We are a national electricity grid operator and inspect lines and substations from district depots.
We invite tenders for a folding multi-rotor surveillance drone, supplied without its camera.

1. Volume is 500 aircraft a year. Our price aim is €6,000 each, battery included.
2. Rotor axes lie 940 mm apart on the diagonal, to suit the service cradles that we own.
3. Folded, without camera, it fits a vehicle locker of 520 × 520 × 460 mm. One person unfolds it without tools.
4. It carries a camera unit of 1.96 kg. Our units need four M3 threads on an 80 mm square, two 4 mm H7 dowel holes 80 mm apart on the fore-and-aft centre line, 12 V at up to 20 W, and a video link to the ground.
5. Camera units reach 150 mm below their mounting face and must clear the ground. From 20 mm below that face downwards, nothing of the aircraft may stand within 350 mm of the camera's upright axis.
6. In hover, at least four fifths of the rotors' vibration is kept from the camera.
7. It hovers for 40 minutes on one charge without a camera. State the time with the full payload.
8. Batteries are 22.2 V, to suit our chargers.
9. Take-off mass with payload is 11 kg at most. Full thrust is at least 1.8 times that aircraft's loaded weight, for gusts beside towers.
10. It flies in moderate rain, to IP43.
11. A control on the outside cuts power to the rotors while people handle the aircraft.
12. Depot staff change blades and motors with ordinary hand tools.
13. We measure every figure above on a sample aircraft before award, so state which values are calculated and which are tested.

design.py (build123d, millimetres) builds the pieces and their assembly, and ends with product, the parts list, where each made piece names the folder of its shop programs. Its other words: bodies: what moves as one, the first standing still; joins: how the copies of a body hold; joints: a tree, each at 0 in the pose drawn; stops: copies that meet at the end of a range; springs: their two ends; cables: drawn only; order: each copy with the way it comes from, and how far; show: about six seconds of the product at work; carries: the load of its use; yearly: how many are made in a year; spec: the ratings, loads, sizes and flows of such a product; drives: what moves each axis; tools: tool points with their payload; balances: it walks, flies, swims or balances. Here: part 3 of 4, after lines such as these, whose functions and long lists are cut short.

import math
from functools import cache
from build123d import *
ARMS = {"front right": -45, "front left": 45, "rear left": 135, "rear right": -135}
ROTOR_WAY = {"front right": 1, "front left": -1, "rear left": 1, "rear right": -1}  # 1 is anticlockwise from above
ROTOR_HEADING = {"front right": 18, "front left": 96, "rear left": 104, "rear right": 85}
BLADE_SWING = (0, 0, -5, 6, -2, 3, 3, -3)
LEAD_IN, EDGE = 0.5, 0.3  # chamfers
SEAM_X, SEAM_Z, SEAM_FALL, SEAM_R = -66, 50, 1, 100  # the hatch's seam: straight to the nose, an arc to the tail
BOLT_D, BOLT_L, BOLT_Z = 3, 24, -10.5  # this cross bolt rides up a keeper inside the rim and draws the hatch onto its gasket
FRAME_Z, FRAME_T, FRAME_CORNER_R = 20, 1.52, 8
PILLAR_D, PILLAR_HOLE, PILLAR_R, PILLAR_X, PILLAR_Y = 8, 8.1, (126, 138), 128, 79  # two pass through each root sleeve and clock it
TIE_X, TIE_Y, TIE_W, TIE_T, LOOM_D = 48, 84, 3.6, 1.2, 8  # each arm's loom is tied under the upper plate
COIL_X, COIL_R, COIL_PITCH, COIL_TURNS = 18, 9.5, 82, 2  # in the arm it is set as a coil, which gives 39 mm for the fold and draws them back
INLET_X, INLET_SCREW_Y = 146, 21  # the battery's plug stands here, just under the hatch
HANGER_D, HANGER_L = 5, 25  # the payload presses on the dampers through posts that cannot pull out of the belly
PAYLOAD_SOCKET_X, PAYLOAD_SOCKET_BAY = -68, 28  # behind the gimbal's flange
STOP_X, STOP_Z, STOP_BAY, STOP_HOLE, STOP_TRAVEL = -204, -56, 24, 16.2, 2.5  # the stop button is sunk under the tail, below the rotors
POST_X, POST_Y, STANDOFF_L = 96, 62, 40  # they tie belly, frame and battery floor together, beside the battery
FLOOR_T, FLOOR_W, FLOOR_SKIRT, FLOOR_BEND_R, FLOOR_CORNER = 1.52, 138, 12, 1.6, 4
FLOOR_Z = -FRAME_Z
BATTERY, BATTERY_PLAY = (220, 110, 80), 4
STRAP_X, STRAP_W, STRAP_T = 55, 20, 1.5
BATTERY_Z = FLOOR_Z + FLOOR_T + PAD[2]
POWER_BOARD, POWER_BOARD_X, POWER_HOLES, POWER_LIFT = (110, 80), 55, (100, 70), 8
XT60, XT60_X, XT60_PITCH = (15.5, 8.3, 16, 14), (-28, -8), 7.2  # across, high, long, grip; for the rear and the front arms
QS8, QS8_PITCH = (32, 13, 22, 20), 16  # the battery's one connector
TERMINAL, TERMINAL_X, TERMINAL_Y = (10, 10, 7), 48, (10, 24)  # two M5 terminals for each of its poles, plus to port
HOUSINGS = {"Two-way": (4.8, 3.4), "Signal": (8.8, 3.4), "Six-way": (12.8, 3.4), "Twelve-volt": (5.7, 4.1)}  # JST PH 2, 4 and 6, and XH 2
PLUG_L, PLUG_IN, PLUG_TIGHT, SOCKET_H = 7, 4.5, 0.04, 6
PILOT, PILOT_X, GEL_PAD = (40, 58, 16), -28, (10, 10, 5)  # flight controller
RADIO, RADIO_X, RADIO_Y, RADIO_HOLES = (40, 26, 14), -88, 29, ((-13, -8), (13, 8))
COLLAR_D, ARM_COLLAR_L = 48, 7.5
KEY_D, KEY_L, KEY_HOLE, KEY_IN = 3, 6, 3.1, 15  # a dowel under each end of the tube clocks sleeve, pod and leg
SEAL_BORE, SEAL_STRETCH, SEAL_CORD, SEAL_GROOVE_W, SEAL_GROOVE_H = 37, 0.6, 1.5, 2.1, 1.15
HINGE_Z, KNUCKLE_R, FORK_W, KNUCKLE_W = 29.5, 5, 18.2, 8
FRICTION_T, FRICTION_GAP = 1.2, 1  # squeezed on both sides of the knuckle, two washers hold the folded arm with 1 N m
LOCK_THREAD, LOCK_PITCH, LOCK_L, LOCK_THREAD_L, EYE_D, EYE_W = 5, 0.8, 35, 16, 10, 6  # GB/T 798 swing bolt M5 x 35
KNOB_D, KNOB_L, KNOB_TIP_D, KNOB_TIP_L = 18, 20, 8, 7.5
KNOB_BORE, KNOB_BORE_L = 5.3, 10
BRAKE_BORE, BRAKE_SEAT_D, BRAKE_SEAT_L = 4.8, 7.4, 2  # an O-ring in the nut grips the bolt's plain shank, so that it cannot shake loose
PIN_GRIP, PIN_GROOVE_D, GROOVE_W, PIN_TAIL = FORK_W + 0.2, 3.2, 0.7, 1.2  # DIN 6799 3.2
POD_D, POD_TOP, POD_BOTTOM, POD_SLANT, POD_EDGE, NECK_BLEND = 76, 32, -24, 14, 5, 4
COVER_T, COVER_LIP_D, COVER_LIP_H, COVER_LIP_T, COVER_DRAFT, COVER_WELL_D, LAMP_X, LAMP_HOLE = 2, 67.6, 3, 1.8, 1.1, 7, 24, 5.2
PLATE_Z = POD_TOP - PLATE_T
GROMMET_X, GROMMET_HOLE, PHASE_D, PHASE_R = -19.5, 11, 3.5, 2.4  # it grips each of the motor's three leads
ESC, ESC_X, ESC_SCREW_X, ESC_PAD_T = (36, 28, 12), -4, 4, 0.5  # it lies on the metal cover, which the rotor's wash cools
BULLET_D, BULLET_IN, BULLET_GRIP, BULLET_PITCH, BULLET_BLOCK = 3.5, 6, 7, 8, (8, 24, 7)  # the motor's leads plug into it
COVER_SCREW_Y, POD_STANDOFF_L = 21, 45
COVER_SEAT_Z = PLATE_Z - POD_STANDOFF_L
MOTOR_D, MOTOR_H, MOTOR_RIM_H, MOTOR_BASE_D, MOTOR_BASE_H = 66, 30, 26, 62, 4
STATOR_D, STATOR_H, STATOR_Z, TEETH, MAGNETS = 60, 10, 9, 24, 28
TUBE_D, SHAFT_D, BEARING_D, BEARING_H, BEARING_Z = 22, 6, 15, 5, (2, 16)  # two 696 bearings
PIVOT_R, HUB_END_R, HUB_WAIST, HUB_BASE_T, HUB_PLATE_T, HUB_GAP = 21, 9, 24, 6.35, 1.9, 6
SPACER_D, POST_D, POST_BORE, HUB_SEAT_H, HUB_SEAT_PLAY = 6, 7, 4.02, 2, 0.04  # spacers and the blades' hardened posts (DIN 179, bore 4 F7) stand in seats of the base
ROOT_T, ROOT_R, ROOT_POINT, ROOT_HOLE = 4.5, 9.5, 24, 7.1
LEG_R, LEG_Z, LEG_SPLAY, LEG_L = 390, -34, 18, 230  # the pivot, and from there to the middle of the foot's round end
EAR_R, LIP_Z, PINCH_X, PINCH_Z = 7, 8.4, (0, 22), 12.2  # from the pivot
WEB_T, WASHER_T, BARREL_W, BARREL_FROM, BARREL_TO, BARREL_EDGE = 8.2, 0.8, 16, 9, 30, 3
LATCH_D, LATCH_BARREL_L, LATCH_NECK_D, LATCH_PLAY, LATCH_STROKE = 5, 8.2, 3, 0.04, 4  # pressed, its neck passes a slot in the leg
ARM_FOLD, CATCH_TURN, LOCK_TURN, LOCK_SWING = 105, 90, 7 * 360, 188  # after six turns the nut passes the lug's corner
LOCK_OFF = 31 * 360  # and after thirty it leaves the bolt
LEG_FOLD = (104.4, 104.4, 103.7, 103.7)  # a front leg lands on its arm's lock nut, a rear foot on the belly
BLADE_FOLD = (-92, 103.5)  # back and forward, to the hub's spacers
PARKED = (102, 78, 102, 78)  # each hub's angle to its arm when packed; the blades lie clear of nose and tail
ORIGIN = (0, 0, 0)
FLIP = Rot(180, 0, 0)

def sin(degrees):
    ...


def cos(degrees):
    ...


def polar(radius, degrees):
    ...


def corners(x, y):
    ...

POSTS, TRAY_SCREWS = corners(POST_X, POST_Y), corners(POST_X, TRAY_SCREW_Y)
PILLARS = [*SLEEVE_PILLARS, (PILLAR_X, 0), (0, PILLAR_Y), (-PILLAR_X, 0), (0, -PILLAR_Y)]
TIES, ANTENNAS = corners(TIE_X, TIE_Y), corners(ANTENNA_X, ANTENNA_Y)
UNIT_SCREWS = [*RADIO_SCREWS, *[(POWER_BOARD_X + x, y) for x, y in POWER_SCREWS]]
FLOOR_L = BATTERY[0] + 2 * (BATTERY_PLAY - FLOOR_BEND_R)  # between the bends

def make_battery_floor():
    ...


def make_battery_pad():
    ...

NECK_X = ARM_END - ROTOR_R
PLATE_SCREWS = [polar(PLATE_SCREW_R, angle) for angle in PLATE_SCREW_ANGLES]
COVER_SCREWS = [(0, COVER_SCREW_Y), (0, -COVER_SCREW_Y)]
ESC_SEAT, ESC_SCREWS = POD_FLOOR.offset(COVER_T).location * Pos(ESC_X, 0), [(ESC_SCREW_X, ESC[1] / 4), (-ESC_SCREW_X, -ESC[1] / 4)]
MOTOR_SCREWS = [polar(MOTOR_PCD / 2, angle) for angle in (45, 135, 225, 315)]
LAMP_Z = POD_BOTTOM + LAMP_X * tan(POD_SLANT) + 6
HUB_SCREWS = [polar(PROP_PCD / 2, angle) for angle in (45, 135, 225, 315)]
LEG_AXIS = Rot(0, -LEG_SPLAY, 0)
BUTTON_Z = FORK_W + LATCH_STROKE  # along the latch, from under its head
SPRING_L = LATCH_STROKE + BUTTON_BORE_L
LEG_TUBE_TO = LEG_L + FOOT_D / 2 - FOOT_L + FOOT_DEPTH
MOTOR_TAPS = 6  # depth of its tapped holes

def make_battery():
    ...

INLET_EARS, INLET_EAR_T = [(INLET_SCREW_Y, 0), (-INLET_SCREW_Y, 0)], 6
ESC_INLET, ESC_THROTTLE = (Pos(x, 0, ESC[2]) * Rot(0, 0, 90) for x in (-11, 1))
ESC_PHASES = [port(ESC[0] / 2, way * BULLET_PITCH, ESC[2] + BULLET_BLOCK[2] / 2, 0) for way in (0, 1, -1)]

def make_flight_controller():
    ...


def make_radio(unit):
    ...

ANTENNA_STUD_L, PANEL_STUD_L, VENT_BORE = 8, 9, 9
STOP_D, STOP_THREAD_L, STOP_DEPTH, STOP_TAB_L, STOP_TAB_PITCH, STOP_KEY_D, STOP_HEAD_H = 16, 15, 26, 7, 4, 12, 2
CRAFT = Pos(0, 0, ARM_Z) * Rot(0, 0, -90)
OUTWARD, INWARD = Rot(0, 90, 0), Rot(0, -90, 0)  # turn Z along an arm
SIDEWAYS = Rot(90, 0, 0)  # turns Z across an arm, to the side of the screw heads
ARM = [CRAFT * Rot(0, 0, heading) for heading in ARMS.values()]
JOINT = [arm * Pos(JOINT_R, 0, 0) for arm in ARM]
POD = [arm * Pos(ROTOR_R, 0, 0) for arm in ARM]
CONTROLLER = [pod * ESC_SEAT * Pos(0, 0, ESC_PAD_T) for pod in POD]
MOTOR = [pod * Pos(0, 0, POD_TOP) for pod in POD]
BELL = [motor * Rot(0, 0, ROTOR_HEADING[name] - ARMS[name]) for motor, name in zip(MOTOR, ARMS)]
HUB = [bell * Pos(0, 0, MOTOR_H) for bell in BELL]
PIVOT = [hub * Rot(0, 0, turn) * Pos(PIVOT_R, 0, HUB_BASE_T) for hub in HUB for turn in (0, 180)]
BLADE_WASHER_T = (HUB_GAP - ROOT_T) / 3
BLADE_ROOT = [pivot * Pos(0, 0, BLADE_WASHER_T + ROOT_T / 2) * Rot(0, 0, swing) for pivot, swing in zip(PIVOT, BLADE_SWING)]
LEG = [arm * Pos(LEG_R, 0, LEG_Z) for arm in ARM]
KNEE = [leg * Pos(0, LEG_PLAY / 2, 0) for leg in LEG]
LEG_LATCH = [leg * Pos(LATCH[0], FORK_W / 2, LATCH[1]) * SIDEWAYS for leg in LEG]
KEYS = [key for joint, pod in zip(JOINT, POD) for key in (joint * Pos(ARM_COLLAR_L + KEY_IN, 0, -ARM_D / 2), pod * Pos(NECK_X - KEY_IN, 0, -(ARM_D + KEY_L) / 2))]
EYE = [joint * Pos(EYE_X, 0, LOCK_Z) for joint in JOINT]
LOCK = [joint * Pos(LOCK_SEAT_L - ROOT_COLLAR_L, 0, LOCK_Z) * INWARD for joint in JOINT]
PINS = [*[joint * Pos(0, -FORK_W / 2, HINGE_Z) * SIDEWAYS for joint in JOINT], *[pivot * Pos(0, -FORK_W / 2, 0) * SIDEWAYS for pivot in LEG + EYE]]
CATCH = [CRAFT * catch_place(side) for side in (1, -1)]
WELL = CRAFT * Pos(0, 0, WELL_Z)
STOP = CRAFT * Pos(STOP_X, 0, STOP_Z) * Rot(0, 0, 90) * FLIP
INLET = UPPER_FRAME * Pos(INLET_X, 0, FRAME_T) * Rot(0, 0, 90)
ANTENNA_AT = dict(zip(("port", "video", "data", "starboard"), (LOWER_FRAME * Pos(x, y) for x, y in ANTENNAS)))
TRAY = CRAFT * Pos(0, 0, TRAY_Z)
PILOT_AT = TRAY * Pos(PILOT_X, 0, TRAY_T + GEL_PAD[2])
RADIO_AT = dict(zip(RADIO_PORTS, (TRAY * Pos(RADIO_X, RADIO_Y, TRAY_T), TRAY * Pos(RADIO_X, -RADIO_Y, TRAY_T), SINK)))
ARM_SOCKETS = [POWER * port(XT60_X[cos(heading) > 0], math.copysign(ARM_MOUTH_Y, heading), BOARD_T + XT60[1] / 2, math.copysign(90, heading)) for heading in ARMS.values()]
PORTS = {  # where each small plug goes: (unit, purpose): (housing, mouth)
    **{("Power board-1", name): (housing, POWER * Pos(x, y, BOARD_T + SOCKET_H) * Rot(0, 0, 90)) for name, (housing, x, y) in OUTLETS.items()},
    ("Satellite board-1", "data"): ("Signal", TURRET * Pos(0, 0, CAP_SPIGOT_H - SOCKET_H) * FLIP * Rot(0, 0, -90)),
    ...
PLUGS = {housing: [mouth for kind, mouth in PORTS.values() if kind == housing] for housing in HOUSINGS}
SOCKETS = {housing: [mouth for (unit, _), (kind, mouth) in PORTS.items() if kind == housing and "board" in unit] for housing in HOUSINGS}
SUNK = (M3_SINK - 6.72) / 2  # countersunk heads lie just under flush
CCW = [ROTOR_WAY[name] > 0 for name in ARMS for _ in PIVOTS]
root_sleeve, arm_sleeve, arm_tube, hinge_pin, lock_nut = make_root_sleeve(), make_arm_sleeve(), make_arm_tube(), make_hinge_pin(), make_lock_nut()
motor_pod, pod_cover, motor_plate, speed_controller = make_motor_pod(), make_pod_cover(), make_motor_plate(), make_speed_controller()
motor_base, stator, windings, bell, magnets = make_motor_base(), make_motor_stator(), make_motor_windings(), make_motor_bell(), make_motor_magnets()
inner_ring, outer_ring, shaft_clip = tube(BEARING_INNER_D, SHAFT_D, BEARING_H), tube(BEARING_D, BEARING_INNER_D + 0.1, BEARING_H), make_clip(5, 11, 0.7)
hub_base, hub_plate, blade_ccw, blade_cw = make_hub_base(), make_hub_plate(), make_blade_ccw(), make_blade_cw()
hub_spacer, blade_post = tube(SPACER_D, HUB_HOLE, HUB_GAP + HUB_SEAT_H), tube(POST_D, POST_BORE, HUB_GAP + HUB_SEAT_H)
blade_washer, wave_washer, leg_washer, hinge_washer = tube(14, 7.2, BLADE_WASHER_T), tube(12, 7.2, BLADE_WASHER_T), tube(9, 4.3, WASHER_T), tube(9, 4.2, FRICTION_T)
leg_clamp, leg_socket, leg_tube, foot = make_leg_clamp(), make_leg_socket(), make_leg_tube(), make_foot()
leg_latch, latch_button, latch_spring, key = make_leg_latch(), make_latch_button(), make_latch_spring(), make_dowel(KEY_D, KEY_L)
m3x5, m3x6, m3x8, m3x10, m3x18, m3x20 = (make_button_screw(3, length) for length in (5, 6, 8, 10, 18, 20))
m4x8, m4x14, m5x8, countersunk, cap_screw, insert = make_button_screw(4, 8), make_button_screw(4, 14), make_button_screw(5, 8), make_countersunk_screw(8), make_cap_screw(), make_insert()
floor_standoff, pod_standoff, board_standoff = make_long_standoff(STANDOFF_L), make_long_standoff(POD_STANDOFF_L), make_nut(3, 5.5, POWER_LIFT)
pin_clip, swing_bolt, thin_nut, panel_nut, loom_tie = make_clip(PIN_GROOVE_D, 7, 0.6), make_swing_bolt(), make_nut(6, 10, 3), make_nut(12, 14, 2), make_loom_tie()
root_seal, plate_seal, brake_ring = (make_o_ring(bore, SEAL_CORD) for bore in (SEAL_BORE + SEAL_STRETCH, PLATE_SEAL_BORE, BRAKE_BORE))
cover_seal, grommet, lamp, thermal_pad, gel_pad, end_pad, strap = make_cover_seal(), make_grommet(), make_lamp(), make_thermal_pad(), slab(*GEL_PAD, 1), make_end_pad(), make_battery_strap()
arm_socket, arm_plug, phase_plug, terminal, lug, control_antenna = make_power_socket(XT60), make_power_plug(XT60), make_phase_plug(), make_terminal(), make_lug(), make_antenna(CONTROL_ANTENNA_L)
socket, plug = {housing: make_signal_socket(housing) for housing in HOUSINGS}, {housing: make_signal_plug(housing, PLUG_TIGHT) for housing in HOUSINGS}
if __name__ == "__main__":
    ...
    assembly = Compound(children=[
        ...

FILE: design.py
        *[mouth * socket["Six-way"] for mouth in SOCKETS["Six-way"]],  # Six-way socket
        *[mouth * socket["Twelve-volt"] for mouth in SOCKETS["Twelve-volt"]],  # Twelve-volt socket
        *[mouth * plug["Signal"] for mouth in PLUGS["Signal"]],  # Signal plug
        *[mouth * plug["Two-way"] for mouth in PLUGS["Two-way"]],  # Two-way plug
        *[mouth * plug["Six-way"] for mouth in PLUGS["Six-way"]],  # Six-way plug
        *[mouth * plug["Twelve-volt"] for mouth in PLUGS["Twelve-volt"]],  # Twelve-volt plug
        *[PILOT_AT * Pos(x, y, -GEL_PAD[2]) * gel_pad for x, y in corners((PILOT[0] - GEL_PAD[0]) / 2 - 1, (PILOT[1] - GEL_PAD[1]) / 2 - 1)],  # Gel pad
        PILOT_AT * make_flight_controller(),  # Flight controller-1
        RADIO_AT["Control receiver"] * make_radio("Control receiver"),  # Control receiver-1
        RADIO_AT["Data radio"] * make_radio("Data radio"),  # Data radio-1
        *[TRAY * Pos(x, y) * floor_standoff for x, y in POSTS],  # Floor standoff
        CRAFT * Pos(0, 0, FLOOR_Z) * make_battery_floor(),  # Battery floor-1
        *[CRAFT * Pos(x, y, FLOOR_Z + FLOOR_T) * m3x8 for x, y in POSTS],  # Floor screw
        CRAFT * Pos(0, 0, FLOOR_Z + FLOOR_T) * make_battery_pad(),  # Battery pad-1
        *[CRAFT * Rot(0, 0, turn) * Pos(FLOOR_L / 2 + FLOOR_BEND_R, 0, BATTERY_Z + LEAD_IN) * end_pad for turn in (0, 180)],  # End pad
        CRAFT * Pos(0, 0, BATTERY_Z) * make_battery(),  # Battery-1
        *[CRAFT * Pos(x, 0, FLOOR_Z) * strap for x in (STRAP_X, -STRAP_X)],  # Battery strap
        *[joint * root_sleeve for joint in JOINT],  # Root sleeve
        *[joint * Pos(SEAL_CORD / 2 - SEAL_GROOVE_H, 0) * OUTWARD * root_seal for joint in JOINT],  # Root seal
        *[joint * arm_sleeve for joint in JOINT],  # Arm sleeve
        *[joint * Pos(0, 0, HINGE_Z) * SIDEWAYS * Pos(0, 0, z) * hinge_washer for joint in JOINT for z in (KNUCKLE_W / 2, -KNUCKLE_W / 2 - FRICTION_T)],  # Hinge washer
        *[place * hinge_pin for place in PINS],  # Hinge pin
        *[place * Pos(0, 0, -PIN_GRIP - 0.65) * Rot(0, 0, 90) * pin_clip for place in PINS],  # Pin clip
        *[eye * INWARD * swing_bolt for eye in EYE],  # Swing bolt
        *[lock * lock_nut for lock in LOCK],  # Lock nut
        *[lock * Pos(0, 0, BRAKE_SEAT_L - SEAL_CORD / 2) * brake_ring for lock in LOCK],  # Brake ring
        *[joint * Pos(ARM_COLLAR_L, 0) * OUTWARD * arm_tube for joint in JOINT],  # Arm tube
        *[place * key for place in KEYS],  # Arm dowel
        *[pod * motor_pod for pod in POD[:2]],  # Front pod
        *[pod * motor_pod for pod in POD[2:]],  # Rear pod
        *[pod * pod_cover for pod in POD[:2]],  # Front pod cover
        *[pod * pod_cover for pod in POD[2:]],  # Rear pod cover
        *[pod * cover_seal for pod in POD],  # Cover seal
        *[pod * Pos(x, y, PLATE_Z) * insert for pod in POD for x, y in PLATE_SCREWS],  # Pod insert
        *[pod * Pos(0, 0, PLATE_Z + SEAL_CORD / 2 - SEAL_GROOVE_H) * plate_seal for pod in POD],  # Plate seal
        *[pod * Pos(0, 0, PLATE_Z) * motor_plate for pod in POD],  # Motor plate
        *[pod * Pos(x, y, POD_TOP - SUNK) * countersunk for pod in POD for x, y in PLATE_SCREWS],  # Plate screw
        *[pod * Pos(x, y, PLATE_Z + SUNK) * FLIP * countersunk for pod in POD for x, y in MOTOR_SCREWS],  # Motor screw
        *[pod * Pos(GROMMET_X, 0, PLATE_Z) * grommet for pod in POD],  # Grommet
        *[pod * ESC_SEAT * thermal_pad for pod in POD],  # Thermal pad
        *[place * speed_controller for place in CONTROLLER],  # Speed controller
        *[pod * ESC_SEAT * Pos(x, y, -COVER_T) * FLIP * m3x6 for pod in POD for x, y in ESC_SCREWS],  # Controller screw
        *[place * ESC_INLET * arm_plug for place in CONTROLLER],  # Controller plug
        *[place * mouth * phase_plug for place in CONTROLLER for mouth in ESC_PHASES],  # Phase plug
        *[pod * Pos(x, y, PLATE_Z) * FLIP * pod_standoff for pod in POD for x, y in COVER_SCREWS],  # Pod standoff
        *[pod * Pos(x, y, COVER_SEAT_Z - COVER_T) * FLIP * m3x6 for pod in POD for x, y in COVER_SCREWS],  # Cover screw
        *[pod * Pos(LAMP_X, 0, LAMP_Z + 1) * FLIP * lamp for pod in POD],  # Lamp
        *[motor * motor_base for motor in MOTOR],  # Motor base
        *[motor * stator for motor in MOTOR],  # Motor stator
        *[motor * windings for motor in MOTOR],  # Motor windings
        *[motor * Pos(0, 0, z) * outer_ring for motor in MOTOR for z in BEARING_Z],  # Motor bearing outer ring
        *[motor * Pos(0, 0, z) * inner_ring for motor in MOTOR for z in BEARING_Z],  # Motor bearing inner ring
        *[place * bell for place in BELL],  # Motor bell
        *[place * magnets for place in BELL],  # Motor magnets
        *[place * Pos(0, 0, BEARING_Z[0] - 0.7) * shaft_clip for place in BELL],  # Motor clip
        *[hub * hub_base for hub in HUB],  # Hub base
        *[hub * Pos(x, y, HUB_BASE_T - HUB_SEAT_H) * hub_spacer for hub in HUB for x, y in HUB_SCREWS],  # Hub spacer
        *[hub * Pos(0, 0, HUB_BASE_T + HUB_GAP) * hub_plate for hub in HUB],  # Hub plate
        *[hub * Pos(x, y, HUB_BASE_T + HUB_GAP + HUB_PLATE_T) * m3x20 for hub in HUB for x, y in HUB_SCREWS],  # Hub screw
        *[pivot * Pos(0, 0, -HUB_SEAT_H) * blade_post for pivot in PIVOT],  # Blade post
        *[pivot * Pos(0, 0, HUB_GAP + HUB_PLATE_T) * m4x14 for pivot in PIVOT],  # Blade screw
        *[pivot * Pos(0, 0, z) * blade_washer for pivot in PIVOT for z in (0, BLADE_WASHER_T + ROOT_T)],  # Blade washer
        *[pivot * Pos(0, 0, HUB_GAP - BLADE_WASHER_T) * wave_washer for pivot in PIVOT],  # Wave washer
        *[root * blade_ccw for root, ccw in zip(BLADE_ROOT, CCW) if ccw],  # Blade CCW
        *[root * blade_cw for root, ccw in zip(BLADE_ROOT, CCW) if not ccw],  # Blade CW
        *[leg * leg_clamp for leg in LEG],  # Leg clamp
        *[leg * Pos(x, -FORK_W / 2, PINCH_Z) * SIDEWAYS * m3x18 for leg in LEG for x in PINCH_X],  # Pinch screw
        *[knee * SIDEWAYS * Pos(0, 0, z) * leg_washer for knee in KNEE for z in (WEB_T / 2, -WEB_T / 2 - WASHER_T)],  # Leg washer
        *[place * leg_latch for place in LEG_LATCH],  # Leg latch
        *[place * Pos(0, 0, FORK_W) * latch_spring for place in LEG_LATCH],  # Latch spring
        *[place * Pos(0, 0, BUTTON_Z) * latch_button for place in LEG_LATCH],  # Latch button
        *[knee * leg_socket for knee in KNEE],  # Leg socket
        *[knee * LEG_AXIS * Pos(0, 0, -LEG_TUBE_TO) * leg_tube for knee in KNEE],  # Leg tube
        *[knee * LEG_AXIS * Pos(0, 0, -LEG_L) * foot for knee in KNEE],  # Foot
    ])


# ================================================================ the product
def at(place, x=0, y=0, z=0):
    return [round(v, 3) for v in (place * Pos(x, y, z)).position]


def toward(place, x, y, z):
    return [round(v, 5) for v in ((place * Pos(x, y, z)).position - place.position).normalized()]


def shift(place, x, y, z):
    return [round(v, 3) for v in (place * Pos(x, y, z)).position - place.position]


def copies(name, count, which=0):
    """The names of the which-th set of that many copies."""
    return [f"{name}-{which * count + k + 1}" for k in range(count)]


def one(name, which=0):
    return f"{name}-{which + 1}"


def thread(d, pitch, start, end, male=False):
    return {"male": male, "d": d, "pitch": pitch, "from": list(start), "to": list(end)}


def m3(spots, z0, z1):
    return [thread(3, 0.5, (x, y, z0), (x, y, z1)) for x, y in spots]


def made(folder, material, finish, **more):
    return {"folder": folder, "material": material, "finish": finish, **more}


def bought(name, material, finish, grams, **more):
    return {"bought": name, "material": material, "finish": finish, "grams": grams, **more}


def rustless(name):
    return {"bought": name, "material": "stainless steel A2", "finish": "stainless steel"}


def tapped_ends(d, pitch, length):
    return [thread(d, pitch, ORIGIN, (0, 0, 3 * d)), thread(d, pitch, (0, 0, length), (0, 0, length - 3 * d))]


def standoff(length, metal, finish, grams):
    return bought(f"male-female hexagon standoff M3 x {length} + 6, 5.5 across flats, {metal}", metal, finish, grams,
                  threads=[thread(3, 0.5, ORIGIN, (0, 0, -6), True), thread(3, 0.5, (0, 0, length), (0, 0, length - 8))])


def antenna(band, grams):
    return bought(f"stub antenna {band}, M6 through-hole mount, with coaxial lead", "ABS and brass", "black plastic", grams, threads=[thread(6, 1, ORIGIN, (0, 0, ANTENNA_STUD_L), True)])


SHELL = "PA6-GF30"
ALLOY, HUB_ALLOY, FLOOR_ALLOY, SINK_ALLOY, CAST_ALLOY = (f"aluminium {grade}" for grade in ("6061-T6", "7075-T6", "5052-H32", "6063-T6", "A380"))
STAINLESS, PIN_STEEL, BRASS, SPRING_STEEL = "stainless steel 303", "stainless steel 420", "brass C360", "stainless steel 304"
BLACK_ALLOY, RED = "black anodised", "#d00a14 paint"
MOTOR_NAME = "brushless outrunner motor 6010, 300 KV, 22.2 V, 800 W, 24N28P, two 696 bearings"
STOP_NAME = "panel push button 16 mm, latching, flush, 3 A"
JST = dict(zip(HOUSINGS, ("PH, 2 ways", "PH, 4 ways", "PH, 6 ways", "XH, 2 ways")))
RADIO_THREADS, PANEL_THREADS = m3(RADIO_HOLES, 0, 5), [thread(12, 1, ORIGIN, (0, 0, PANEL_STUD_L), True)]

# Every machine screw, standoff and plain nut goes in with medium thread locker, which also seals its thread; the arm locks are greased.
# The two blades of a propeller are matched to 0.05 g, and the propeller is balanced as a unit.
PIECES = {
    "Lower shell": made("lower_shell", SHELL, "black paint"),
    "Upper shell": made("upper_shell", SHELL, "black paint"),
    "Hatch": made("hatch", SHELL, "black paint"),

    "Antenna cap": made("antenna_cap", "ASA", "black plastic"),
    "Catch bush": made("catch_bush", ALLOY, BLACK_ALLOY),
    "Catch stud": made("catch_stud", STAINLESS, "blackened steel"),
    "Upper frame": made("upper_frame", ALLOY, BLACK_ALLOY),
    "Lower frame": made("lower_frame", ALLOY, BLACK_ALLOY),
    "Payload plate": made("payload_plate", ALLOY, BLACK_ALLOY),
    "Heat sink": made("heat_sink", SINK_ALLOY, BLACK_ALLOY),
    "Avionics tray": made("avionics_tray", "phenolic laminate", "black plastic"),
    "Battery floor": made("battery_floor", FLOOR_ALLOY, BLACK_ALLOY),
    "Battery pad": made("battery_pad", "foam", "dark grey foam"),
    "Power board": made("power_board", "FR4", "green"),
    "Satellite board": made("satellite_board", "FR4", "green"),
    "Root sleeve": made("root_sleeve", ALLOY, BLACK_ALLOY),
    "Arm sleeve": made("arm_sleeve", ALLOY, BLACK_ALLOY),
    "Hinge pin": made("hinge_pin", PIN_STEEL, "stainless steel"),
    "Lock nut": made("lock_nut", BRASS, "black", threads=[thread(LOCK_THREAD, LOCK_PITCH, (0, 0, KNOB_BORE_L), (0, 0, KNOB_L))]),
    "Front pod": made("motor_pod", SHELL, RED),
    "Rear pod": made("motor_pod", SHELL, "black paint"),
    "Front pod cover": made("pod_cover", CAST_ALLOY, RED),
    "Rear pod cover": made("pod_cover", CAST_ALLOY, "black paint"),
    "Motor plate": made("motor_plate", ALLOY, BLACK_ALLOY),
    "Hub base": made("hub_base", HUB_ALLOY, BLACK_ALLOY),
    "Hub plate": made("hub_plate", HUB_ALLOY, BLACK_ALLOY),
    "Blade CCW": made("blade_ccw", SHELL, "dark grey plastic"),
    "Blade CW": made("blade_cw", SHELL, "dark grey plastic"),
    "Leg clamp": made("leg_clamp", ALLOY, BLACK_ALLOY),
    "Leg socket": made("leg_socket", ALLOY, BLACK_ALLOY),
    "Leg latch": made("leg_latch", STAINLESS, "stainless steel"),
    "Latch button": made("latch_button", ALLOY, BLACK_ALLOY),
    "Latch spring": made("latch_spring", SPRING_STEEL, "stainless steel"),
    "Foot": made("foot", "rubber EPDM", "black rubber"),
    "Arm tube": bought("roll-wrapped carbon fibre tube 36 x 34, ground, cut to length and cross-drilled", "carbon fibre", "black paint", 34),
    "Leg tube": bought("roll-wrapped carbon fibre tube 11 x 9, cut to length", "carbon fibre", "black plastic", 11),
    "Motor base": bought(MOTOR_NAME, "aluminium", BLACK_ALLOY, 30, threads=m3(MOTOR_SCREWS, 0, MOTOR_TAPS)),
    "Motor stator": bought(MOTOR_NAME, "electrical steel", "steel", 75),
    "Motor windings": bought(MOTOR_NAME, "copper", "copper", 48),
    "Motor bell": bought(MOTOR_NAME, "aluminium and steel", BLACK_ALLOY, 47, threads=m3(HUB_SCREWS, MOTOR_H, MOTOR_H - MOTOR_TAPS - 0.5)),
    "Motor magnets": bought(MOTOR_NAME, "neodymium", "nickel", 21),
    "Motor bearing outer ring": bought(MOTOR_NAME, "stainless steel", "steel", 2.8),
    "Motor bearing inner ring": bought(MOTOR_NAME, "stainless steel", "steel", 1.2),
    "Motor clip": bought(MOTOR_NAME, "spring steel", "blackened steel", 0.3),
    "Speed controller": bought("brushless speed controller 60 A, 22.2 V, potted, with current limit, sockets and lamp output", "aluminium and epoxy", "black plastic", 40, threads=m3(ESC_SCREWS, 0, 5)),
    "Thermal pad": bought("self-adhesive acrylic thermal pad 36 x 28 x 0.5", "acrylic elastomer", "grey rubber", 1.2),
    "Lamp": {"bought": "LED 5", "finish": "clear"},
    "Grommet": bought("push-in three-way sealing grommet for an 11 mm hole in a 3 mm panel, leads of 3.5 mm", "rubber", "black rubber", 0.6),
    "Battery": bought("semi-solid lithium battery pack 6S, 22.2 V, 34 Ah, 200 A steady, 300 A peak, with 250 A fuse, protection circuit and thermistor", "lithium pouch cells", "dark blue plastic", 3000),
    "Battery strap": bought("hook-and-loop battery strap 20 x 450", "fabric", "black fabric", 9, flexible=True),
    "End pad": bought("self-adhesive foam pad 62 x 26 x 5, bevelled", "foam", "dark grey foam", 1),
    "Battery socket": bought("QS8 panel socket, flanged, 180 A peak", "PA6", "black plastic", 20, threads=m3(INLET_EARS, -FRAME_T, -FRAME_T - INLET_EAR_T)),
    "Battery plug": bought("QS8-S anti-spark plug, 180 A peak", "PA6", "black plastic", 18),
    "Battery terminal": bought("solder-in power terminal M5, nine pins, 85 A", "brass", "tin", 4.5, threads=[thread(5, 0.8, (0, 0, TERMINAL[2]), ORIGIN)]),
    "Battery lug": bought("bare ring terminal 6 mm2, M5", "copper, tinned", "tin", 2.2),
    "Arm socket": bought("XT60PW-F board connector", "PA6", "yellow plastic", 4),
    **{name: bought("XT60 plug", "PA6", "yellow plastic", 4) for name in ("Arm plug", "Controller plug")},
    "Phase plug": bought("insulated bullet plug 3.5 mm, 60 A", "brass", "black plastic", 0.8),
    **{f"{housing} {half}": bought(f"JST {half} {JST[housing]}", "PA6", "white plastic", 0.3) for housing in HOUSINGS for half in ("socket", "plug")},
    "Loom tie": bought("cable tie 3.6 x 140, nylon, 180 N", "pa66", "black plastic", 0.7, flexible=True),
    "Stop switch": bought(STOP_NAME, "stainless steel 304", "stainless steel", 13.7, threads=[thread(STOP_D, 1, ORIGIN, (0, 0, -STOP_THREAD_L), True)]),
    "Stop button": bought(STOP_NAME, "stainless steel 304", RED, 2.3),
    "Stop resistor": bought("film resistor 10 kilohm, 1/8 W, axial", "ceramic", "dark grey plastic", 0.05),  # by it the power board senses a broken lead
    "Stop nut": bought("thin panel nut M16x1, hexagon 19, 2.5 thick, brass", "brass", "nickel", 2.4, threads=[thread(STOP_D, 1, ORIGIN, (0, 0, 2.5))]),
    "Flight controller": bought("flight controller 5 V 3 W, cased, with gyroscopes, accelerometers and barometer", "aluminium", "aluminium", 60),
    "Gel pad": bought("self-adhesive gel damping pad 10 x 10 x 5", "polyurethane gel", "blue rubber", 0.5),
    "Control receiver": bought("radio control receiver 2.4 GHz, two antennas, band filter, 5 V 0.5 W, cased", "aluminium", "black paint", 22, threads=RADIO_THREADS),
    "Data radio": bought("data radio 900 MHz, 5 V 3 W, cased", "aluminium", "black paint", 28, threads=RADIO_THREADS),
    "Video transmitter": bought("full-HD video transmitter 5.8 GHz, 12 V 6 W, cooled through its base", "aluminium", "aluminium", 32, threads=RADIO_THREADS),
    "Control antenna": antenna("2.4 GHz", 8),
    "Data antenna": antenna("900 MHz, helical", 10),
    "Video antenna": antenna("5.8 GHz", 7),
    "Payload socket": bought("sealed panel connector M12x1, 8 ways, with leads", "brass", "nickel", 12, threads=PANEL_THREADS),
    "Vent": bought("screw-in breather M12x1, 9 mm bore, with water-repellent mesh", "PA6", "black plastic", 1.5, threads=PANEL_THREADS),
    **{name: bought("thin panel nut M12x1, hexagon 14, 2 thick, brass", "brass", "nickel", 1.1, threads=[thread(12, 1, ORIGIN, (0, 0, 2))]) for name in ("Socket nut", "Vent nut")},
    "Damper": bought("silicone gel damping bush 18 x 25 for an 11 mm hole, 4 N/mm", "silicone", "blue rubber", 4),  # 14 Hz under the rated payload
    "Hanger": bought("round spacer M3 x 25, tapped at both ends, outside 5", "aluminium", "aluminium", 1, threads=tapped_ends(3, 0.5, HANGER_L)),
    "Hanger washer": bought("penny washer 3.2 x 18 x 1", "stainless steel A2", "stainless steel", 1.9),
    "Belly pad": {"bought": "FOOT 12x3"},
    "Frame pillar": bought("round spacer M4 x 40, tapped at both ends, outside 8", "aluminium", "aluminium", 4.6, threads=tapped_ends(4, 0.7, 2 * FRAME_Z)),
    "Hatch gasket": bought("self-adhesive hollow EPDM sponge cord 4 x 3, soft", "foam", "dark grey foam", 3),  # drawn flattened as it sits, with square sides
    "Root seal": bought("silicone ring seal, 37 mm bore, 1.5 mm cord, 40 Shore A", "silicone", "black rubber", 0.3),  # 40 N squeeze it flush
    "Cover seal": bought("nitrile ring seal, 67 mm bore, 1.5 mm cord", "rubber NBR", "black rubber", 0.5),
    "Plate seal": {"bought": "ORING 60x1.5"},
    "Cap seal": {"bought": "ORING 59x1.5"},
    "Catch seal": {"bought": "ORING 7x1.5"},
    "Catch bolt": bought(f"hardened dowel pin {BOLT_D} m6 x {BOLT_L}, stainless C1, ISO 8734", "hardened stainless steel", "stainless steel", 1.5),
    "Cap screw": bought("knurled thumb screw M3 x 10, with collar, head 12 x 7.5", STAINLESS, "stainless steel", 3.7,  # a hand reaches it through the hatch
                        threads=[thread(3, 0.5, ORIGIN, (0, 0, -10), True)]),
    "Antenna nut": {"bought": "ISO4035 M6"},
    "Pin clip": rustless("DIN6799 3.2"),
    "Arm dowel": rustless(f"ISO2338 {KEY_D}x{KEY_L}"),
    "Swing bolt": bought(f"swing bolt M5 x {LOCK_L}, GB/T 798, stainless", "stainless steel A2", "stainless steel", 6.5,
                         threads=[thread(LOCK_THREAD, LOCK_PITCH, (0, 0, LOCK_L), (0, 0, LOCK_L - LOCK_THREAD_L), True)]),
    "Brake ring": {"bought": "ORING 4.8x1.5"},
    "Hinge washer": bought("self-adhesive polyurethane friction washer 4.2 x 9 x 1.2, 80 Shore A", "polyurethane rubber", "black rubber", 0.07),
    "Leg washer": {"bought": "NYLON M4"},
    "Wave washer": bought("light wave spring 7.2 x 12 x 0.12, three waves, 15 N at 0.5 mm, free 1 mm", "stainless spring steel", "stainless steel", 0.07),  # drawn as the ring that it fills
    "Blade washer": bought("ptfe washer 7.2 x 14 x 0.5", "PTFE", "white plastic", 0.12),
    "Blade post": bought("hardened and ground bush 4 x 7 x 8, DIN 179, stainless", "hardened stainless steel", "stainless steel", 1.6),
    "Hub spacer": bought("aluminium round spacer M3 x 8, plain, outside 6", "aluminium", "aluminium", 0.4),
    "Board standoff": bought("brass board pillar M3 x 8, tapped through, 5.5 across flats", "brass", "brass", 1.3, threads=m3([(0, 0)], 0, POWER_LIFT)),
    "Floor standoff": standoff(STANDOFF_L, "aluminium", "aluminium", 2.8),
    "Pod standoff": standoff(POD_STANDOFF_L, "aluminium", "aluminium", 3.1),
    **{name: {"bought": "INSERT M3x5"} for name in ("Tray insert", "Pod insert", "Sink insert", "Cap insert")},
    **{name: rustless("ISO7380 M3x5") for name in ("Unit screw", "Board screw")},
    **{name: rustless("ISO7380 M3x6") for name in ("Tray screw", "Inlet screw", "Transmitter screw")},
    **{name: rustless("ISO7380 M3x8") for name in ("Floor screw", "Hanger screw")},
    **{name: rustless("ISO10642 M3x8") for name in ("Plate screw", "Motor screw", "Payload screw")},
    **{f"{name} screw": rustless(f"ISO7380 {size}") for name, size in (
        ("Sink", "M3x10"), ("Pinch", "M3x18"), ("Hub", "M3x20"), ("Frame", "M4x8"), ("Blade", "M4x14"), ("Lug", "M5x8"))},
    **{name: bought("button head sealing screw M3 x 6, O-ring under the head", "stainless steel A2", "stainless steel", 0.5, threads=[thread(3, 0.5, ORIGIN, (0, 0, -6), True)])
       for name in ("Cover screw", "Controller screw")},
}

NAMES = list(ARMS)
PODS = ["Front pod-1", "Front pod-2", "Rear pod-1", "Rear pod-2"]
COVERS = [pod.replace("pod", "pod cover") for pod in PODS]
BLADES = [one("Blade CCW" if ccw else "Blade CW", CCW[:k].count(ccw)) for k, ccw in enumerate(CCW)]
BLADE_NAMES = [f"{name} blade {k}" for name in NAMES for k in (1, 2)]
CATCH_NAMES = ["port catch", "starboard catch"]
ABOVE, BELOW = [0, 0, 1], [0, 0, -1]


def stator_parts(k):
    return [one(name, k) for name in ("Motor base", "Motor stator", "Motor windings")] + copies("Motor bearing outer ring", 2, k)


def rotor_parts(k):
    return [one(name, k) for name in ("Motor bell", "Motor magnets", "Motor clip")] + copies("Motor bearing inner ring", 2, k)


def sets(k, counts):
    return [copy for name, count in counts.items() for copy in copies(name, count, k)]


def connector(key, half):
    """The plug or socket at that port."""
    housing = PORTS[key][0]
    return one(f"{housing} {half}", [other for other in PORTS if PORTS[other][0] == housing].index(key))


def ports_of(*units):
    return [key for key in PORTS if key[0] in units]


def put(what, way, travel, **more):
    return {"put": [what] if isinstance(what, str) else what, "from": way, "travel": travel, **more}


def first(what):
    return {"put": [what]}


def packed(name, turns=0):
    """The hub across its arm, and both blades folded back along it."""
    k = NAMES.index(name)
    return {f"{name} rotor": 360 * turns * ROTOR_WAY[name] + (ARMS[name] + PARKED[k] - ROTOR_HEADING[name] + 180) % 360 - 180,
            **{BLADE_NAMES[2 * k + n]: fold - BLADE_SWING[2 * k + n] for n, fold in enumerate((90, -90))}}


bodies = {"frame": ["Lower shell-1"], "hatch": ["Hatch-1", *copies("Catch bush", 2), *copies("Catch seal", 2)], "stop button": ["Stop button-1"]}
joints = [
    {"name": "hatch", "type": "slide", "on": "frame", "moves": "hatch", "at": at(CRAFT, 0, 0, SEAM_Z), "axis": ABOVE, "range": [0, 120],
     "comes_out": True, "holds_by": "hand", "after": {name: CATCH_TURN for name in CATCH_NAMES}},  # shut, its two catches hold it
    {"name": "stop button", "type": "slide", "on": "frame", "moves": "stop button", "at": at(STOP), "axis": ABOVE, "range": [0, STOP_TRAVEL], "holds_by": ["Stop button-1", "Stop switch-1"]},
]
stops, springs, drives = [], [], []
joins = [
    ["Upper shell-1", "Lower shell-1", "glue"], ["Hatch gasket-1", "Upper shell-1", "glue"],
    ["Stop resistor-1", "Stop switch-1", "solder"],
    *[[pad, "Battery floor-1", "glue"] for pad in ("Battery pad-1", *copies("End pad", 2))],
    *[[pad, "Lower shell-1", "glue"] for pad in copies("Belly pad", 4)],
    *[[damper, "Lower shell-1", "snap"] for damper in copies("Damper", 4)],
    *[[insert, "Lower shell-1", "press"] for insert in copies("Tray insert", 8) + copies("Sink insert", 4)],  # knurled, and sunk in hot
    *[[insert, "Antenna cap-1", "press"] for insert in copies("Cap insert", 3)],  # knurled, and sunk in hot
    *[[pad, on, "glue"] for pad in copies("Gel pad", 4) for on in ("Avionics tray-1", "Flight controller-1")],
    *[[strap, on, "tie"] for strap in copies("Battery strap", 2) for on in ("Battery-1", "Battery floor-1")],  # shut by hook and loop
    *[[tie, "Upper frame-1", "tie"] for tie in copies("Loom tie", 4)],
    *[[part, "Power board-1", "solder"] for part in copies("Battery terminal", 4) + copies("Arm socket", 4)],
    *[[connector(key, "socket"), key[0], "solder"] for key in ports_of("Power board-1", "Satellite board-1")],
    *[[plug, socket, "press"] for plug, socket in (  # plugs are held by their sprung contacts and pull out by hand
        ("Battery plug-1", "Battery socket-1"), *zip(copies("Arm plug", 4), copies("Arm socket", 4)),
        *[(plug, one("Speed controller", k)) for k in range(4) for plug in sets(k, {"Controller plug": 1, "Phase plug": 3})],
        *[(connector(key, "plug"), connector(key, "socket") if "board" in key[0] else key[0]) for key in PORTS])],
]

for k, name in enumerate(CATCH_NAMES):
    bodies[name] = [one("Catch stud", k), one("Catch bolt", k)]
    joints.append({"name": name, "type": "hinge", "on": "hatch", "moves": name, "at": at(CATCH[k]), "axis": toward(CATCH[k], 0, 0, (1, -1)[k]),
                   "range": [0, CATCH_TURN], "holds_by": [one("Catch seal", k), one("Catch stud", k)]})
    stops += [{"joint": name, "at": end, "between": [one("Catch bolt", k), one("Catch bush", k)]} for end in (0, CATCH_TURN)]
    joins += [[one("Catch bush", k), "Hatch-1", "glue"], [one("Catch bolt", k), one("Catch stud", k), "press"]]

for k, name in enumerate(NAMES):
    arm, bolt, lock, rotor, leg, latch = (f"{name} {part}" for part in ("arm", "bolt", "lock", "rotor", "leg", "latch"))
    bodies[arm] = [PODS[k], COVERS[k], *[one(part, n + k) for part in ("Hinge pin", "Pin clip") for n in (4, 8)], *stator_parts(k),
                   connector((one("Speed controller", k), "throttle"), "plug"), *sets(k, {
        "Arm sleeve": 1, "Hinge washer": 2, "Arm tube": 1, "Arm dowel": 2, "Pod insert": 4, "Plate seal": 1, "Motor plate": 1, "Plate screw": 4, "Motor screw": 4, "Grommet": 1,
        "Thermal pad": 1, "Speed controller": 1, "Controller screw": 2, "Controller plug": 1, "Phase plug": 3, "Pod standoff": 2, "Cover screw": 2, "Cover seal": 1, "Lamp": 1,
        "Leg clamp": 1, "Pinch screw": 2, "Leg washer": 2, "Latch spring": 1})]
    bodies[bolt] = [one("Swing bolt", k)]
    bodies[lock] = sets(k, {"Lock nut": 1, "Brake ring": 1})
    bodies[rotor] = rotor_parts(k) + sets(k, {"Hub base": 1, "Hub spacer": 4, "Hub plate": 1, "Hub screw": 4, "Blade post": 2, "Blade screw": 2, "Blade washer": 4, "Wave washer": 2})
    bodies[leg] = sets(k, {"Leg socket": 1, "Leg tube": 1, "Foot": 1})
    bodies[latch] = sets(k, {"Leg latch": 1, "Latch button": 1})
    joints += [
        {"name": arm, "type": "hinge", "on": "frame", "moves": arm, "at": at(JOINT[k], 0, 0, HINGE_Z), "axis": toward(ARM[k], 0, -1, 0), "range": [0, ARM_FOLD],
         "after": {lock: LOCK_TURN, bolt: LOCK_SWING, **packed(name)}, "holds_by": [one("Hinge washer", 2 * k), one("Root sleeve", k)], "lifted": True},  # spread, its lock holds it
        {"name": bolt, "type": "hinge", "on": arm, "moves": bolt, "at": at(EYE[k]), "axis": toward(ARM[k], 0, -1, 0), "range": [0, LOCK_SWING],
         "after": {lock: LOCK_TURN}, "holds_by": [one("Lock nut", k), one("Root sleeve", k)]},  # undone, it hangs by its own weight
        {"name": lock, "type": "screw", "on": bolt, "moves": lock, "at": at(LOCK[k]), "axis": toward(LOCK[k], 0, 0, 1), "pitch": LOCK_PITCH, "range": [0, LOCK_OFF], "comes_out": True},
        {"name": rotor, "type": "hinge", "on": arm, "moves": rotor, "at": at(MOTOR[k]), "axis": ABOVE},
        {"name": leg, "type": "hinge", "on": arm, "moves": leg, "at": at(LEG[k]), "axis": toward(ARM[k], 0, 1, 0), "range": [0, LEG_FOLD[k]],
         "after": {latch: LATCH_STROKE}, "holds_by": [one("Leg latch", k), one("Leg socket", k)], "lifted": True},
        {"name": latch, "type": "slide", "on": arm, "moves": latch, "at": at(LEG_LATCH[k]), "axis": toward(LEG_LATCH[k], 0, 0, -1), "range": [0, LATCH_STROKE]},
    ]
    springs.append({"copy": one("Latch spring", k), "from": [arm, at(LEG_LATCH[k], z=FORK_W)], "to": [latch, at(LEG_LATCH[k], z=FORK_W + SPRING_L)]})
    stops += [
        {"joint": lock, "at": 0, "between": [one("Lock nut", k), one("Root sleeve", k)]},
        *[{"joint": arm, "at": end, "between": [one("Arm sleeve", k), one("Root sleeve", k)]} for end in (0, ARM_FOLD)],
        {"joint": bolt, "at": LOCK_SWING, "between": [one("Lock nut", k), one("Arm tube", k)]},
        {"joint": leg, "at": 0, "between": [one("Leg socket", k), one("Leg clamp", k)]},
        {"joint": leg, "at": LEG_FOLD[k], "between": [one("Leg tube", k), one("Lock nut", k)] if "front" in name else [one("Foot", k), "Lower shell-1"]},
        *[{"joint": latch, "at": end, "between": [one(part, k), one("Leg clamp", k)]} for end, part in ((0, "Leg latch"), (LATCH_STROKE, "Latch button"))],
    ]
    drives.append({"joint": rotor, "by": [one("Motor stator", k), one("Motor magnets", k)], "rated": 0.9, "peak": 1.4, "speed": 4900 * 6, "brake": False})
    joins += [
        *[[one("Root sleeve", k), part, "glue"] for part in ("Lower shell-1", "Upper shell-1", one("Root seal", k), *copies("Frame pillar", 2, k))],
        *[[part, one("Arm tube", k), "glue"] for part in (one("Arm sleeve", k), PODS[k], *copies("Arm dowel", 2, k))],
        *[[washer, one("Arm sleeve", k), "glue"] for washer in copies("Hinge washer", 2, k)],
        [one("Leg clamp", k), one("Arm tube", k), "clamp"], [one("Latch button", k), one("Leg latch", k), "glue"],
        [one("Leg tube", k), one("Leg socket", k), "glue"], [one("Foot", k), one("Leg tube", k), "glue"], [one("Lamp", k), COVERS[k], "glue"],
        [one("Cover seal", k), COVERS[k], "press"],  # only stretched onto the lip
        [one("Thermal pad", k), COVERS[k], "glue"], [one("Grommet", k), one("Motor plate", k), "snap"],
        *[[one("Pin clip", n), one("Hinge pin", n), "snap"] for n in (k, 4 + k, 8 + k)],
        [one("Brake ring", k), one("Lock nut", k), "press"],  # only squeezed into its seat
        *[[insert, PODS[k], "press"] for insert in copies("Pod insert", 4, k)],  # knurled, and sunk in hot
    ]

for k, name in enumerate(BLADE_NAMES):
    bodies[name] = [BLADES[k]]
    ends = sorted(ROTOR_WAY[NAMES[k // 2]] * end - BLADE_SWING[k] for end in BLADE_FOLD)
    joints.append({"name": name, "type": "hinge", "on": f"{NAMES[k // 2]} rotor", "moves": name, "at": at(BLADE_ROOT[k]), "axis": ABOVE,
                   "range": ends, "holds_by": [one("Blade washer", 2 * k + 1), BLADES[k]]})
    stops += [{"joint": name, "at": end, "between": [BLADES[k], copies("Hub spacer", 4, k // 2)[2 * (k % 2) + n]]} for end, n in zip(ends, (-1, 0))]


def plug_steps(*units):
    return [put(connector(key, "plug"), toward(PORTS[key][1], 0, 0, 1), 6) for key in ports_of(*units)]


def arm_steps(k):
    out, inward, near, far = (toward(ARM[k], *way) for way in ((1, 0, 0), (-1, 0, 0), (0, -1, 0), (0, 1, 0)))
    down_leg, off_cover = toward(LEG[k] * LEG_AXIS, 0, 0, -1), toward(CONTROLLER[k], 0, 0, 1)
    return [
        {"group": f"leg {k + 1}", "steps": [first(one("Leg socket", k)), put(one("Leg tube", k), down_leg, 25), put(one("Foot", k), down_leg, 20)]},
        {"group": f"cover {k + 1}", "steps": [
            first(COVERS[k]), put(one("Cover seal", k), ABOVE, 25), put(one("Lamp", k), ABOVE, 20), put(one("Thermal pad", k), ABOVE, 20), put(one("Speed controller", k), ABOVE, 20),
            put(copies("Controller screw", 2, k), toward(CONTROLLER[k], 0, 0, -1), 10), put(one("Controller plug", k), off_cover, 10), *plug_steps(one("Speed controller", k)),
            put(copies("Phase plug", 3, k), toward(CONTROLLER[k], 1, 0, 0), 8)]},
        {"group": f"arm {k + 1}", "steps": [
            first(one("Arm tube", k)), put(one("Leg clamp", k), out, 45), put(one("Arm sleeve", k), inward, 40), put(PODS[k], out, 35), put(copies("Arm dowel", 2, k), BELOW, 25),
            put(copies("Pinch screw", 2, k), near, 30), put(copies("Pod insert", 4, k), ABOVE, 12),
            put(one("Plate seal", k), ABOVE, 10), put(one("Motor plate", k), ABOVE, 10), put(copies("Plate screw", 4, k), ABOVE, 12), put(one("Grommet", k), ABOVE, 10),
            put(stator_parts(k) + rotor_parts(k), ABOVE, 10), put(copies("Motor screw", 4, k), BELOW, 80), put(copies("Pod standoff", 2, k), BELOW, 70),
            put(f"@cover {k + 1}", BELOW, 45), put(copies("Cover screw", 2, k), BELOW, 25),
            put(f"@leg {k + 1}", down_leg, 30), put(copies("Leg washer", 2, k), inward, 20), put(one("Hinge pin", 4 + k), near, 30), put(one("Pin clip", 4 + k), BELOW, 10),
            put(one("Leg latch", k), far, 35), put(one("Latch spring", k), near, 15), put(one("Latch button", k), near, 12),
            *[put(washer, side, 8) for washer, side in zip(copies("Hinge washer", 2, k), (near, far))]]},
        {"group": f"nut {k + 1}", "steps": [first(one("Lock nut", k)), put(one("Brake ring", k), out, 5)]},
        {"group": f"lock {k + 1}", "steps": [first(one("Swing bolt", k)), put(f"@nut {k + 1}", inward, 26)]},
        put(one("Root seal", k), out, 10), put(f"@arm {k + 1}", out, 30), put(one("Hinge pin", k), near, 25), put(one("Pin clip", k), ABOVE, 10),
        {"put": [f"@lock {k + 1}"], "path": [shift(ARM[k], -3, 0, 0), [0, 0, -25]]}, put(one("Hinge pin", 8 + k), near, 25), put(one("Pin clip", 8 + k), BELOW, 10),
    ]


def propeller_steps(k):
    washers = copies("Blade washer", 4, k)
    return [
        {"group": f"propeller {k + 1}", "steps": [first(one("Hub base", k)), *[put(part, ABOVE, 25) for part in (
            copies("Hub spacer", 4, k), copies("Blade post", 2, k), washers[::2], BLADES[2 * k:2 * k + 2], washers[1::2], copies("Wave washer", 2, k),
            one("Hub plate", k), copies("Blade screw", 2, k))]]},
        put(f"@propeller {k + 1}", ABOVE, 25), put(copies("Hub screw", 4, k), ABOVE, 25),
    ]


FRAME_SCREWS = copies("Frame screw", 2 * len(PILLARS))
order = [
    first("Lower shell-1"), put(copies("Tray insert", 8) + copies("Sink insert", 4), ABOVE, 10), put(copies("Belly pad", 4), BELOW, 10),
    {"group": "stop switch", "steps": [first("Stop switch-1"), put("Stop button-1", BELOW, 10), put("Stop resistor-1", ABOVE, 10)]},
    put(["Vent-1", "Payload socket-1"], BELOW, 25), put("@stop switch", BELOW, 55), put(["Vent nut-1", "Socket nut-1", "Stop nut-1"], ABOVE, 35),
    {"group": "transmitter", "steps": [first("Heat sink-1"), put("Video transmitter-1", ABOVE, 10), put(copies("Transmitter screw", 2), BELOW, 18), *plug_steps("Video transmitter-1")]},
    put("@transmitter", BELOW, 30), put(copies("Sink screw", 4), BELOW, 25),
    {"group": "payload plate", "steps": [first("Payload plate-1"), put(copies("Hanger", 4), ABOVE, 10), put(copies("Payload screw", 4), BELOW, 12)]},
    put(copies("Damper", 4), BELOW, 30), put("@payload plate", BELOW, 30), put(copies("Hanger washer", 4), ABOVE, 10), put(copies("Hanger screw", 4), ABOVE, 12),
    put(copies("Floor standoff", 4), ABOVE, 15),
    *[{"group": f"root {k + 1}", "steps": [first(one("Root sleeve", k)), put(copies("Frame pillar", 2, k), ABOVE, 45)]} for k in range(4)],
    {"group": "upper frame", "steps": [first("Upper frame-1"), put("Battery socket-1", BELOW, 10), put(copies("Inlet screw", 2), ABOVE, 10)]},
    {"group": "centre frame", "steps": [
        first("Lower frame-1"), put([*copies("Control antenna", 2), "Data antenna-1", "Video antenna-1"], BELOW, 15), put(copies("Antenna nut", 4), ABOVE, 15),
        put(copies("Frame pillar", 4, 2), ABOVE, 10), *[put(f"@root {k + 1}", ABOVE, 25) for k in range(4)], put(FRAME_SCREWS[::2], BELOW, 12),
        put("@upper frame", ABOVE, 30), put(FRAME_SCREWS[1::2], ABOVE, 12)]},
    put("@centre frame", ABOVE, 80),
    {"group": "satellite board", "steps": [first("Satellite board-1"), put(connector(("Satellite board-1", "data"), "socket"), BELOW, 10)]},
    {"group": "cap", "steps": [first("Antenna cap-1"), put(copies("Cap insert", 3), BELOW, 15)]},
    {"group": "upper shell", "steps": [
        first("Upper shell-1"), put("Cap seal-1", ABOVE, 10), put("@satellite board", ABOVE, 15), put("@cap", ABOVE, 15),
        put(copies("Cap screw", 3), BELOW, 20), *plug_steps("Satellite board-1"), put("Hatch gasket-1", ABOVE, 40)]},
    put("@upper shell", ABOVE, 40),
    {"group": "power board", "steps": [
        first("Power board-1"), put([*copies("Battery terminal", 4), *copies("Arm socket", 4), *[connector(key, "socket") for key in ports_of("Power board-1")]], ABOVE, 10)]},
    {"group": "tray", "steps": [
        first("Avionics tray-1"), put(["Control receiver-1", "Data radio-1", *copies("Board standoff", 4)], ABOVE, 10),
        put(copies("Unit screw", len(UNIT_SCREWS)), BELOW, 10), put("@power board", ABOVE, 10), put(copies("Board screw", 4), ABOVE, 15),
        put(copies("Gel pad", 4), ABOVE, 10), put("Flight controller-1", ABOVE, 25)]},
    put("@tray", ABOVE, 170), put(copies("Tray screw", 4), ABOVE, 170),
    {"put": copies("Battery lug", 4), "path": [[0, 0, 8], shift(CRAFT, -16, 0, 0), [0, 0, 150]]}, put(copies("Lug screw", 4), ABOVE, 170),
    *[step for k in range(4) for step in arm_steps(k)],
    *[{"put": [one("Arm plug", k)], "path": [shift(mouth, 0, 0, 10), [0, 0, 14], shift(mouth, 0, 0, -26), [0, 0, 150]]} for k, mouth in enumerate(ARM_SOCKETS)],
    {"put": copies("Loom tie", 4), "in_place": "threaded"},
    *plug_steps("Power board-1", "Flight controller-1", "Control receiver-1", "Data radio-1"),
    {"group": "floor", "steps": [first("Battery floor-1"), put(["Battery pad-1", *copies("End pad", 2)], ABOVE, 30)]},
    put("@floor", ABOVE, 130), put(copies("Floor screw", 4), ABOVE, 130),
    *[step for k in range(4) for step in propeller_steps(k)],
    put("Battery-1", ABOVE, 130), {"put": copies("Battery strap", 2), "in_place": "threaded"}, put("Battery plug-1", ABOVE, 60),
    {"group": "hatch", "steps": [first("Hatch-1"), *[step for k, catch in enumerate(CATCH) for step in (
        *[put(one(name, k), toward(catch, 0, 0, 1), 20) for name in ("Catch bush", "Catch seal", "Catch stud")], put(one("Catch bolt", k), toward(catch, 1, 0, 0), 10))]]},
    put("@hatch", ABOVE, 60),  # it goes on with both catches open, which are then turned shut
]


# Supply rails and what hangs on them:
#   22.2 V from the battery (200 A steady), 36 A in hover and 163 A at most: 8 AWG leads to one QS8-S plug under the hatch (the hard disconnect),
#   two 10 AWG leads and two 85 A terminals a pole to the power board, and there the shunt and the main switch of four transistors.
#   The stop button under the tail holds that switch off while it is latched in, which cuts the drives and every rail; a broken lead leaves the craft flying.
#   The board senses that break by the missing 10 kilohm across the button's contacts: it then doesn't switch on, and switches off after ten seconds under 8 A.
#   22.2 V to each 60 A speed controller, which is set to draw 40 A at most (44 A in the phases give 1.4 N m): two 14 AWG leads, a 60 A XT60 plug at each end.
#   Each motor: three phase leads, plugged into its controller, which senses the rotor by them and brakes it; each lamp: 20 mA from that controller.
#   5 V A, 3 A converter: flight controller (six cores, with the current and voltage readings), and through it receiver and satellite board.
#   5 V B, 3 A converter: data radio.  12 V, 3 A converter: video transmitter and payload socket, on XH plugs that fit no 5 V unit.
#   Each converter has a 3 A fuse at its input.
#   Signals: a two-core throttle lead to each speed controller, which stops its motor when that signal ends; from the flight controller three cores to
#   the receiver, four to the satellite board, three each to data radio and payload socket; video from that socket to the transmitter; a coaxial lead to each antenna.
def spot(place, point, way, body="frame"):
    return [body, at(place, *point), toward(place, *way)]


def inside(point, way):
    return spot(CRAFT, point, way)


def leaving(*key):
    return spot(PORTS[key][1], (0, 0, PLUG_L - PLUG_IN), (0, 0, 1))


def entering(*key, body="frame"):
    return spot(PORTS[key][1], (0, 0, PLUG_L - PLUG_IN), (0, 0, -1), body)


def cable(d, colour, *through):
    return {"d": d, "finish": f"{colour} rubber", "through": list(through)}


CORE_D, COAX_D, THROTTLE_D, ARM_LEAD_D, INLET_LEAD_D, BATTERY_LEAD_D = 1.2, 1.8, 2, 3.5, 5, 6.5
POLES = ((1, "red"), (-1, "black"))


def ribbon(colours, *through, last_pitch=2):
    """Cores side by side across the fuselage, spread to their contacts at both ends."""
    cores, pitches = colours.split(), [2, *[CORE_D + 0.1] * (len(through) - 2), last_pitch]
    return [cable(CORE_D, core, *[[body, [round(x + pitch * (n - (len(cores) - 1) / 2), 3), y, z], way] for pitch, (body, (x, y, z), way) in zip(pitches, through)])
            for n, core in enumerate(cores)]


def loom_way(k, aside=0):
    """Up past the frame's waist, through the tie, beside the pillars, over the joint and along its coil to the pod."""
    heading, body = ARMS[NAMES[k]], f"{NAMES[k]} arm"
    fore, side = math.copysign(1, cos(heading)), math.copysign(1, heading)
    flank, lead = fore * side, COIL_PITCH / (2 * math.pi * COIL_R)
    return [inside((fore * 12, side * 97 + fore * aside, -20), (0.1 * fore, -0.15 * side, 1)),
            inside((fore * TIE_X, side * TIE_Y + fore * aside, FRAME_Z - LOOM_D / 2), (fore, 0, 0)),
            spot(ARM[k], (PILLAR_R[0], flank * 10 + aside, 5), (1, 0, -0.2)), spot(JOINT[k], (-55, flank * 8 + aside, 2), (1, -0.15 * flank, 0)),
            spot(JOINT[k], (-12, aside - flank * 7, 6), (1, -0.15 * flank, 0.15)),
            *[spot(JOINT[k], (COIL_X + COIL_PITCH * angle / 360, aside + flank * COIL_R * sin(angle), COIL_R * cos(angle)), (lead, flank * cos(angle), -sin(angle)), body)
              for angle in range(0, 360 * COIL_TURNS, 90)],
            spot(POD[k], (NECK_X - 5, aside, 9), (1, 0, 0), body)]


def arm_cables(k):
    heading, body, controller = ARMS[NAMES[k]], f"{NAMES[k]} arm", CONTROLLER[k]
    fore, side = math.copysign(1, cos(heading)), math.copysign(1, heading)
    leads = [cable(LOOM_D, "black", *loom_way(k))]  # a braided sleeve over the next three
    for pole, colour in POLES:
        leads.append(cable(ARM_LEAD_D, colour, spot(ARM_SOCKETS[k], (pole * XT60_PITCH / 2, 0, XT60[3]), (0, 0, 1)), *loom_way(k, pole * ARM_LEAD_D / 2),
                           spot(POD[k], (-33, pole * XT60_PITCH / 2, 9.5), (1, 0, 0), body), spot(controller * ESC_INLET, (pole * XT60_PITCH / 2, 0, XT60[3]), (0, 0, -1), body)))
    leads.append(cable(THROTTLE_D, "grey", leaving("Flight controller-1", NAMES[k]), inside((fore * 14 - 14, side * 70, -38), (0.4, side, 0)), *loom_way(k),
                       spot(POD[k], (-26, 0, 11), (1, 0, 0), body), entering(one("Speed controller", k), "throttle", body=body)))
    for mouth, (x, y) in zip(ESC_PHASES, (polar(PHASE_R, angle) for angle in (0, 120, 240))):  # long enough for the cover to hang 30 mm down
        lane = mouth.position.Y
        leads.append(cable(PHASE_D, "black", spot(POD[k], (GROMMET_X + x, y, POD_TOP + STATOR_Z - 2.6), (0, 0, -1), body), spot(POD[k], (GROMMET_X + x, y, PLATE_Z), (0, 0, -1), body),
                           spot(POD[k], (GROMMET_X + x + 12, lane * 0.6, 17), (1, lane / 30, 0), body), spot(POD[k], (13, lane, 21), (1, 0, 0), body),
                           spot(POD[k], (24.5, lane, 9.5), (0, 0, -1), body), spot(controller * mouth, (0, 0, BULLET_GRIP), (0, 0, -1), body)))
    for pole, colour in POLES:
        leads.append(cable(CORE_D, colour, spot(controller, (ESC[0] / 2, pole, ESC[2] / 2), (1, 0, 0), body), spot(POD[k], (LAMP_X, pole * CORE_D / 2, LAMP_Z + 3), (1, 0, 0.2), body)))
    return leads


def battery_way(pole):
    """A quarter turn up from the pack's corner, and a half turn over into the plug."""
    start, radius = Vector(BATTERY[0] / 2, pole * 49, 28), 3.2 * BATTERY_LEAD_D
    risen, up = start + Vector(radius, 0, radius), Vector(0, 0, 1)
    half = (Vector(INLET_X, pole * QS8_PITCH / 2, risen.Z) - risen) / 2
    return [*[inside(start + radius * Vector(sin(angle), 0, 1 - cos(angle)), (cos(angle), 0, sin(angle))) for angle in (0, 45)],
            *[inside(risen + half * (1 - cos(angle)) + up * half.length * sin(angle), half.normalized() * sin(angle) + up * cos(angle)) for angle in range(0, 181, 45)],
            spot(INLET, (pole * QS8_PITCH / 2, 0, QS8[3]), (0, 0, -1))]


def at_payload_socket(x, way):
    return spot(WELL, (PAYLOAD_SOCKET_X + x, 0, PANEL_STUD_L), (0, 0, way))


def coax(unit, y, name, *way):
    """From the top of a radio, under the frame's end and round it onto the antenna."""
    x, side = (math.copysign(1, v) for v in ANTENNAS[list(ANTENNA_AT).index(name)])
    return cable(COAX_D, "black", spot(RADIO_AT[unit], (-RADIO[0] / 4, y, RADIO[2]), (0, 0, 1)), *way, inside((x * 148, side * 38, -18), (0, 0.2 * side, 1)),
                 inside((x * 138, side * 43, -3.5), (-x, 0.2 * side, 0)), spot(ANTENNA_AT[name], (0, 0, ANTENNA_STUD_L), (0, 0, -1)))


AFT, AHEAD = (-1, 0, 0), (1, 0, 0)
LOW_Z, HIGH_Z = FLOOR_Z - 13, FLOOR_Z - 7  # leads cross above the boards, under the floor
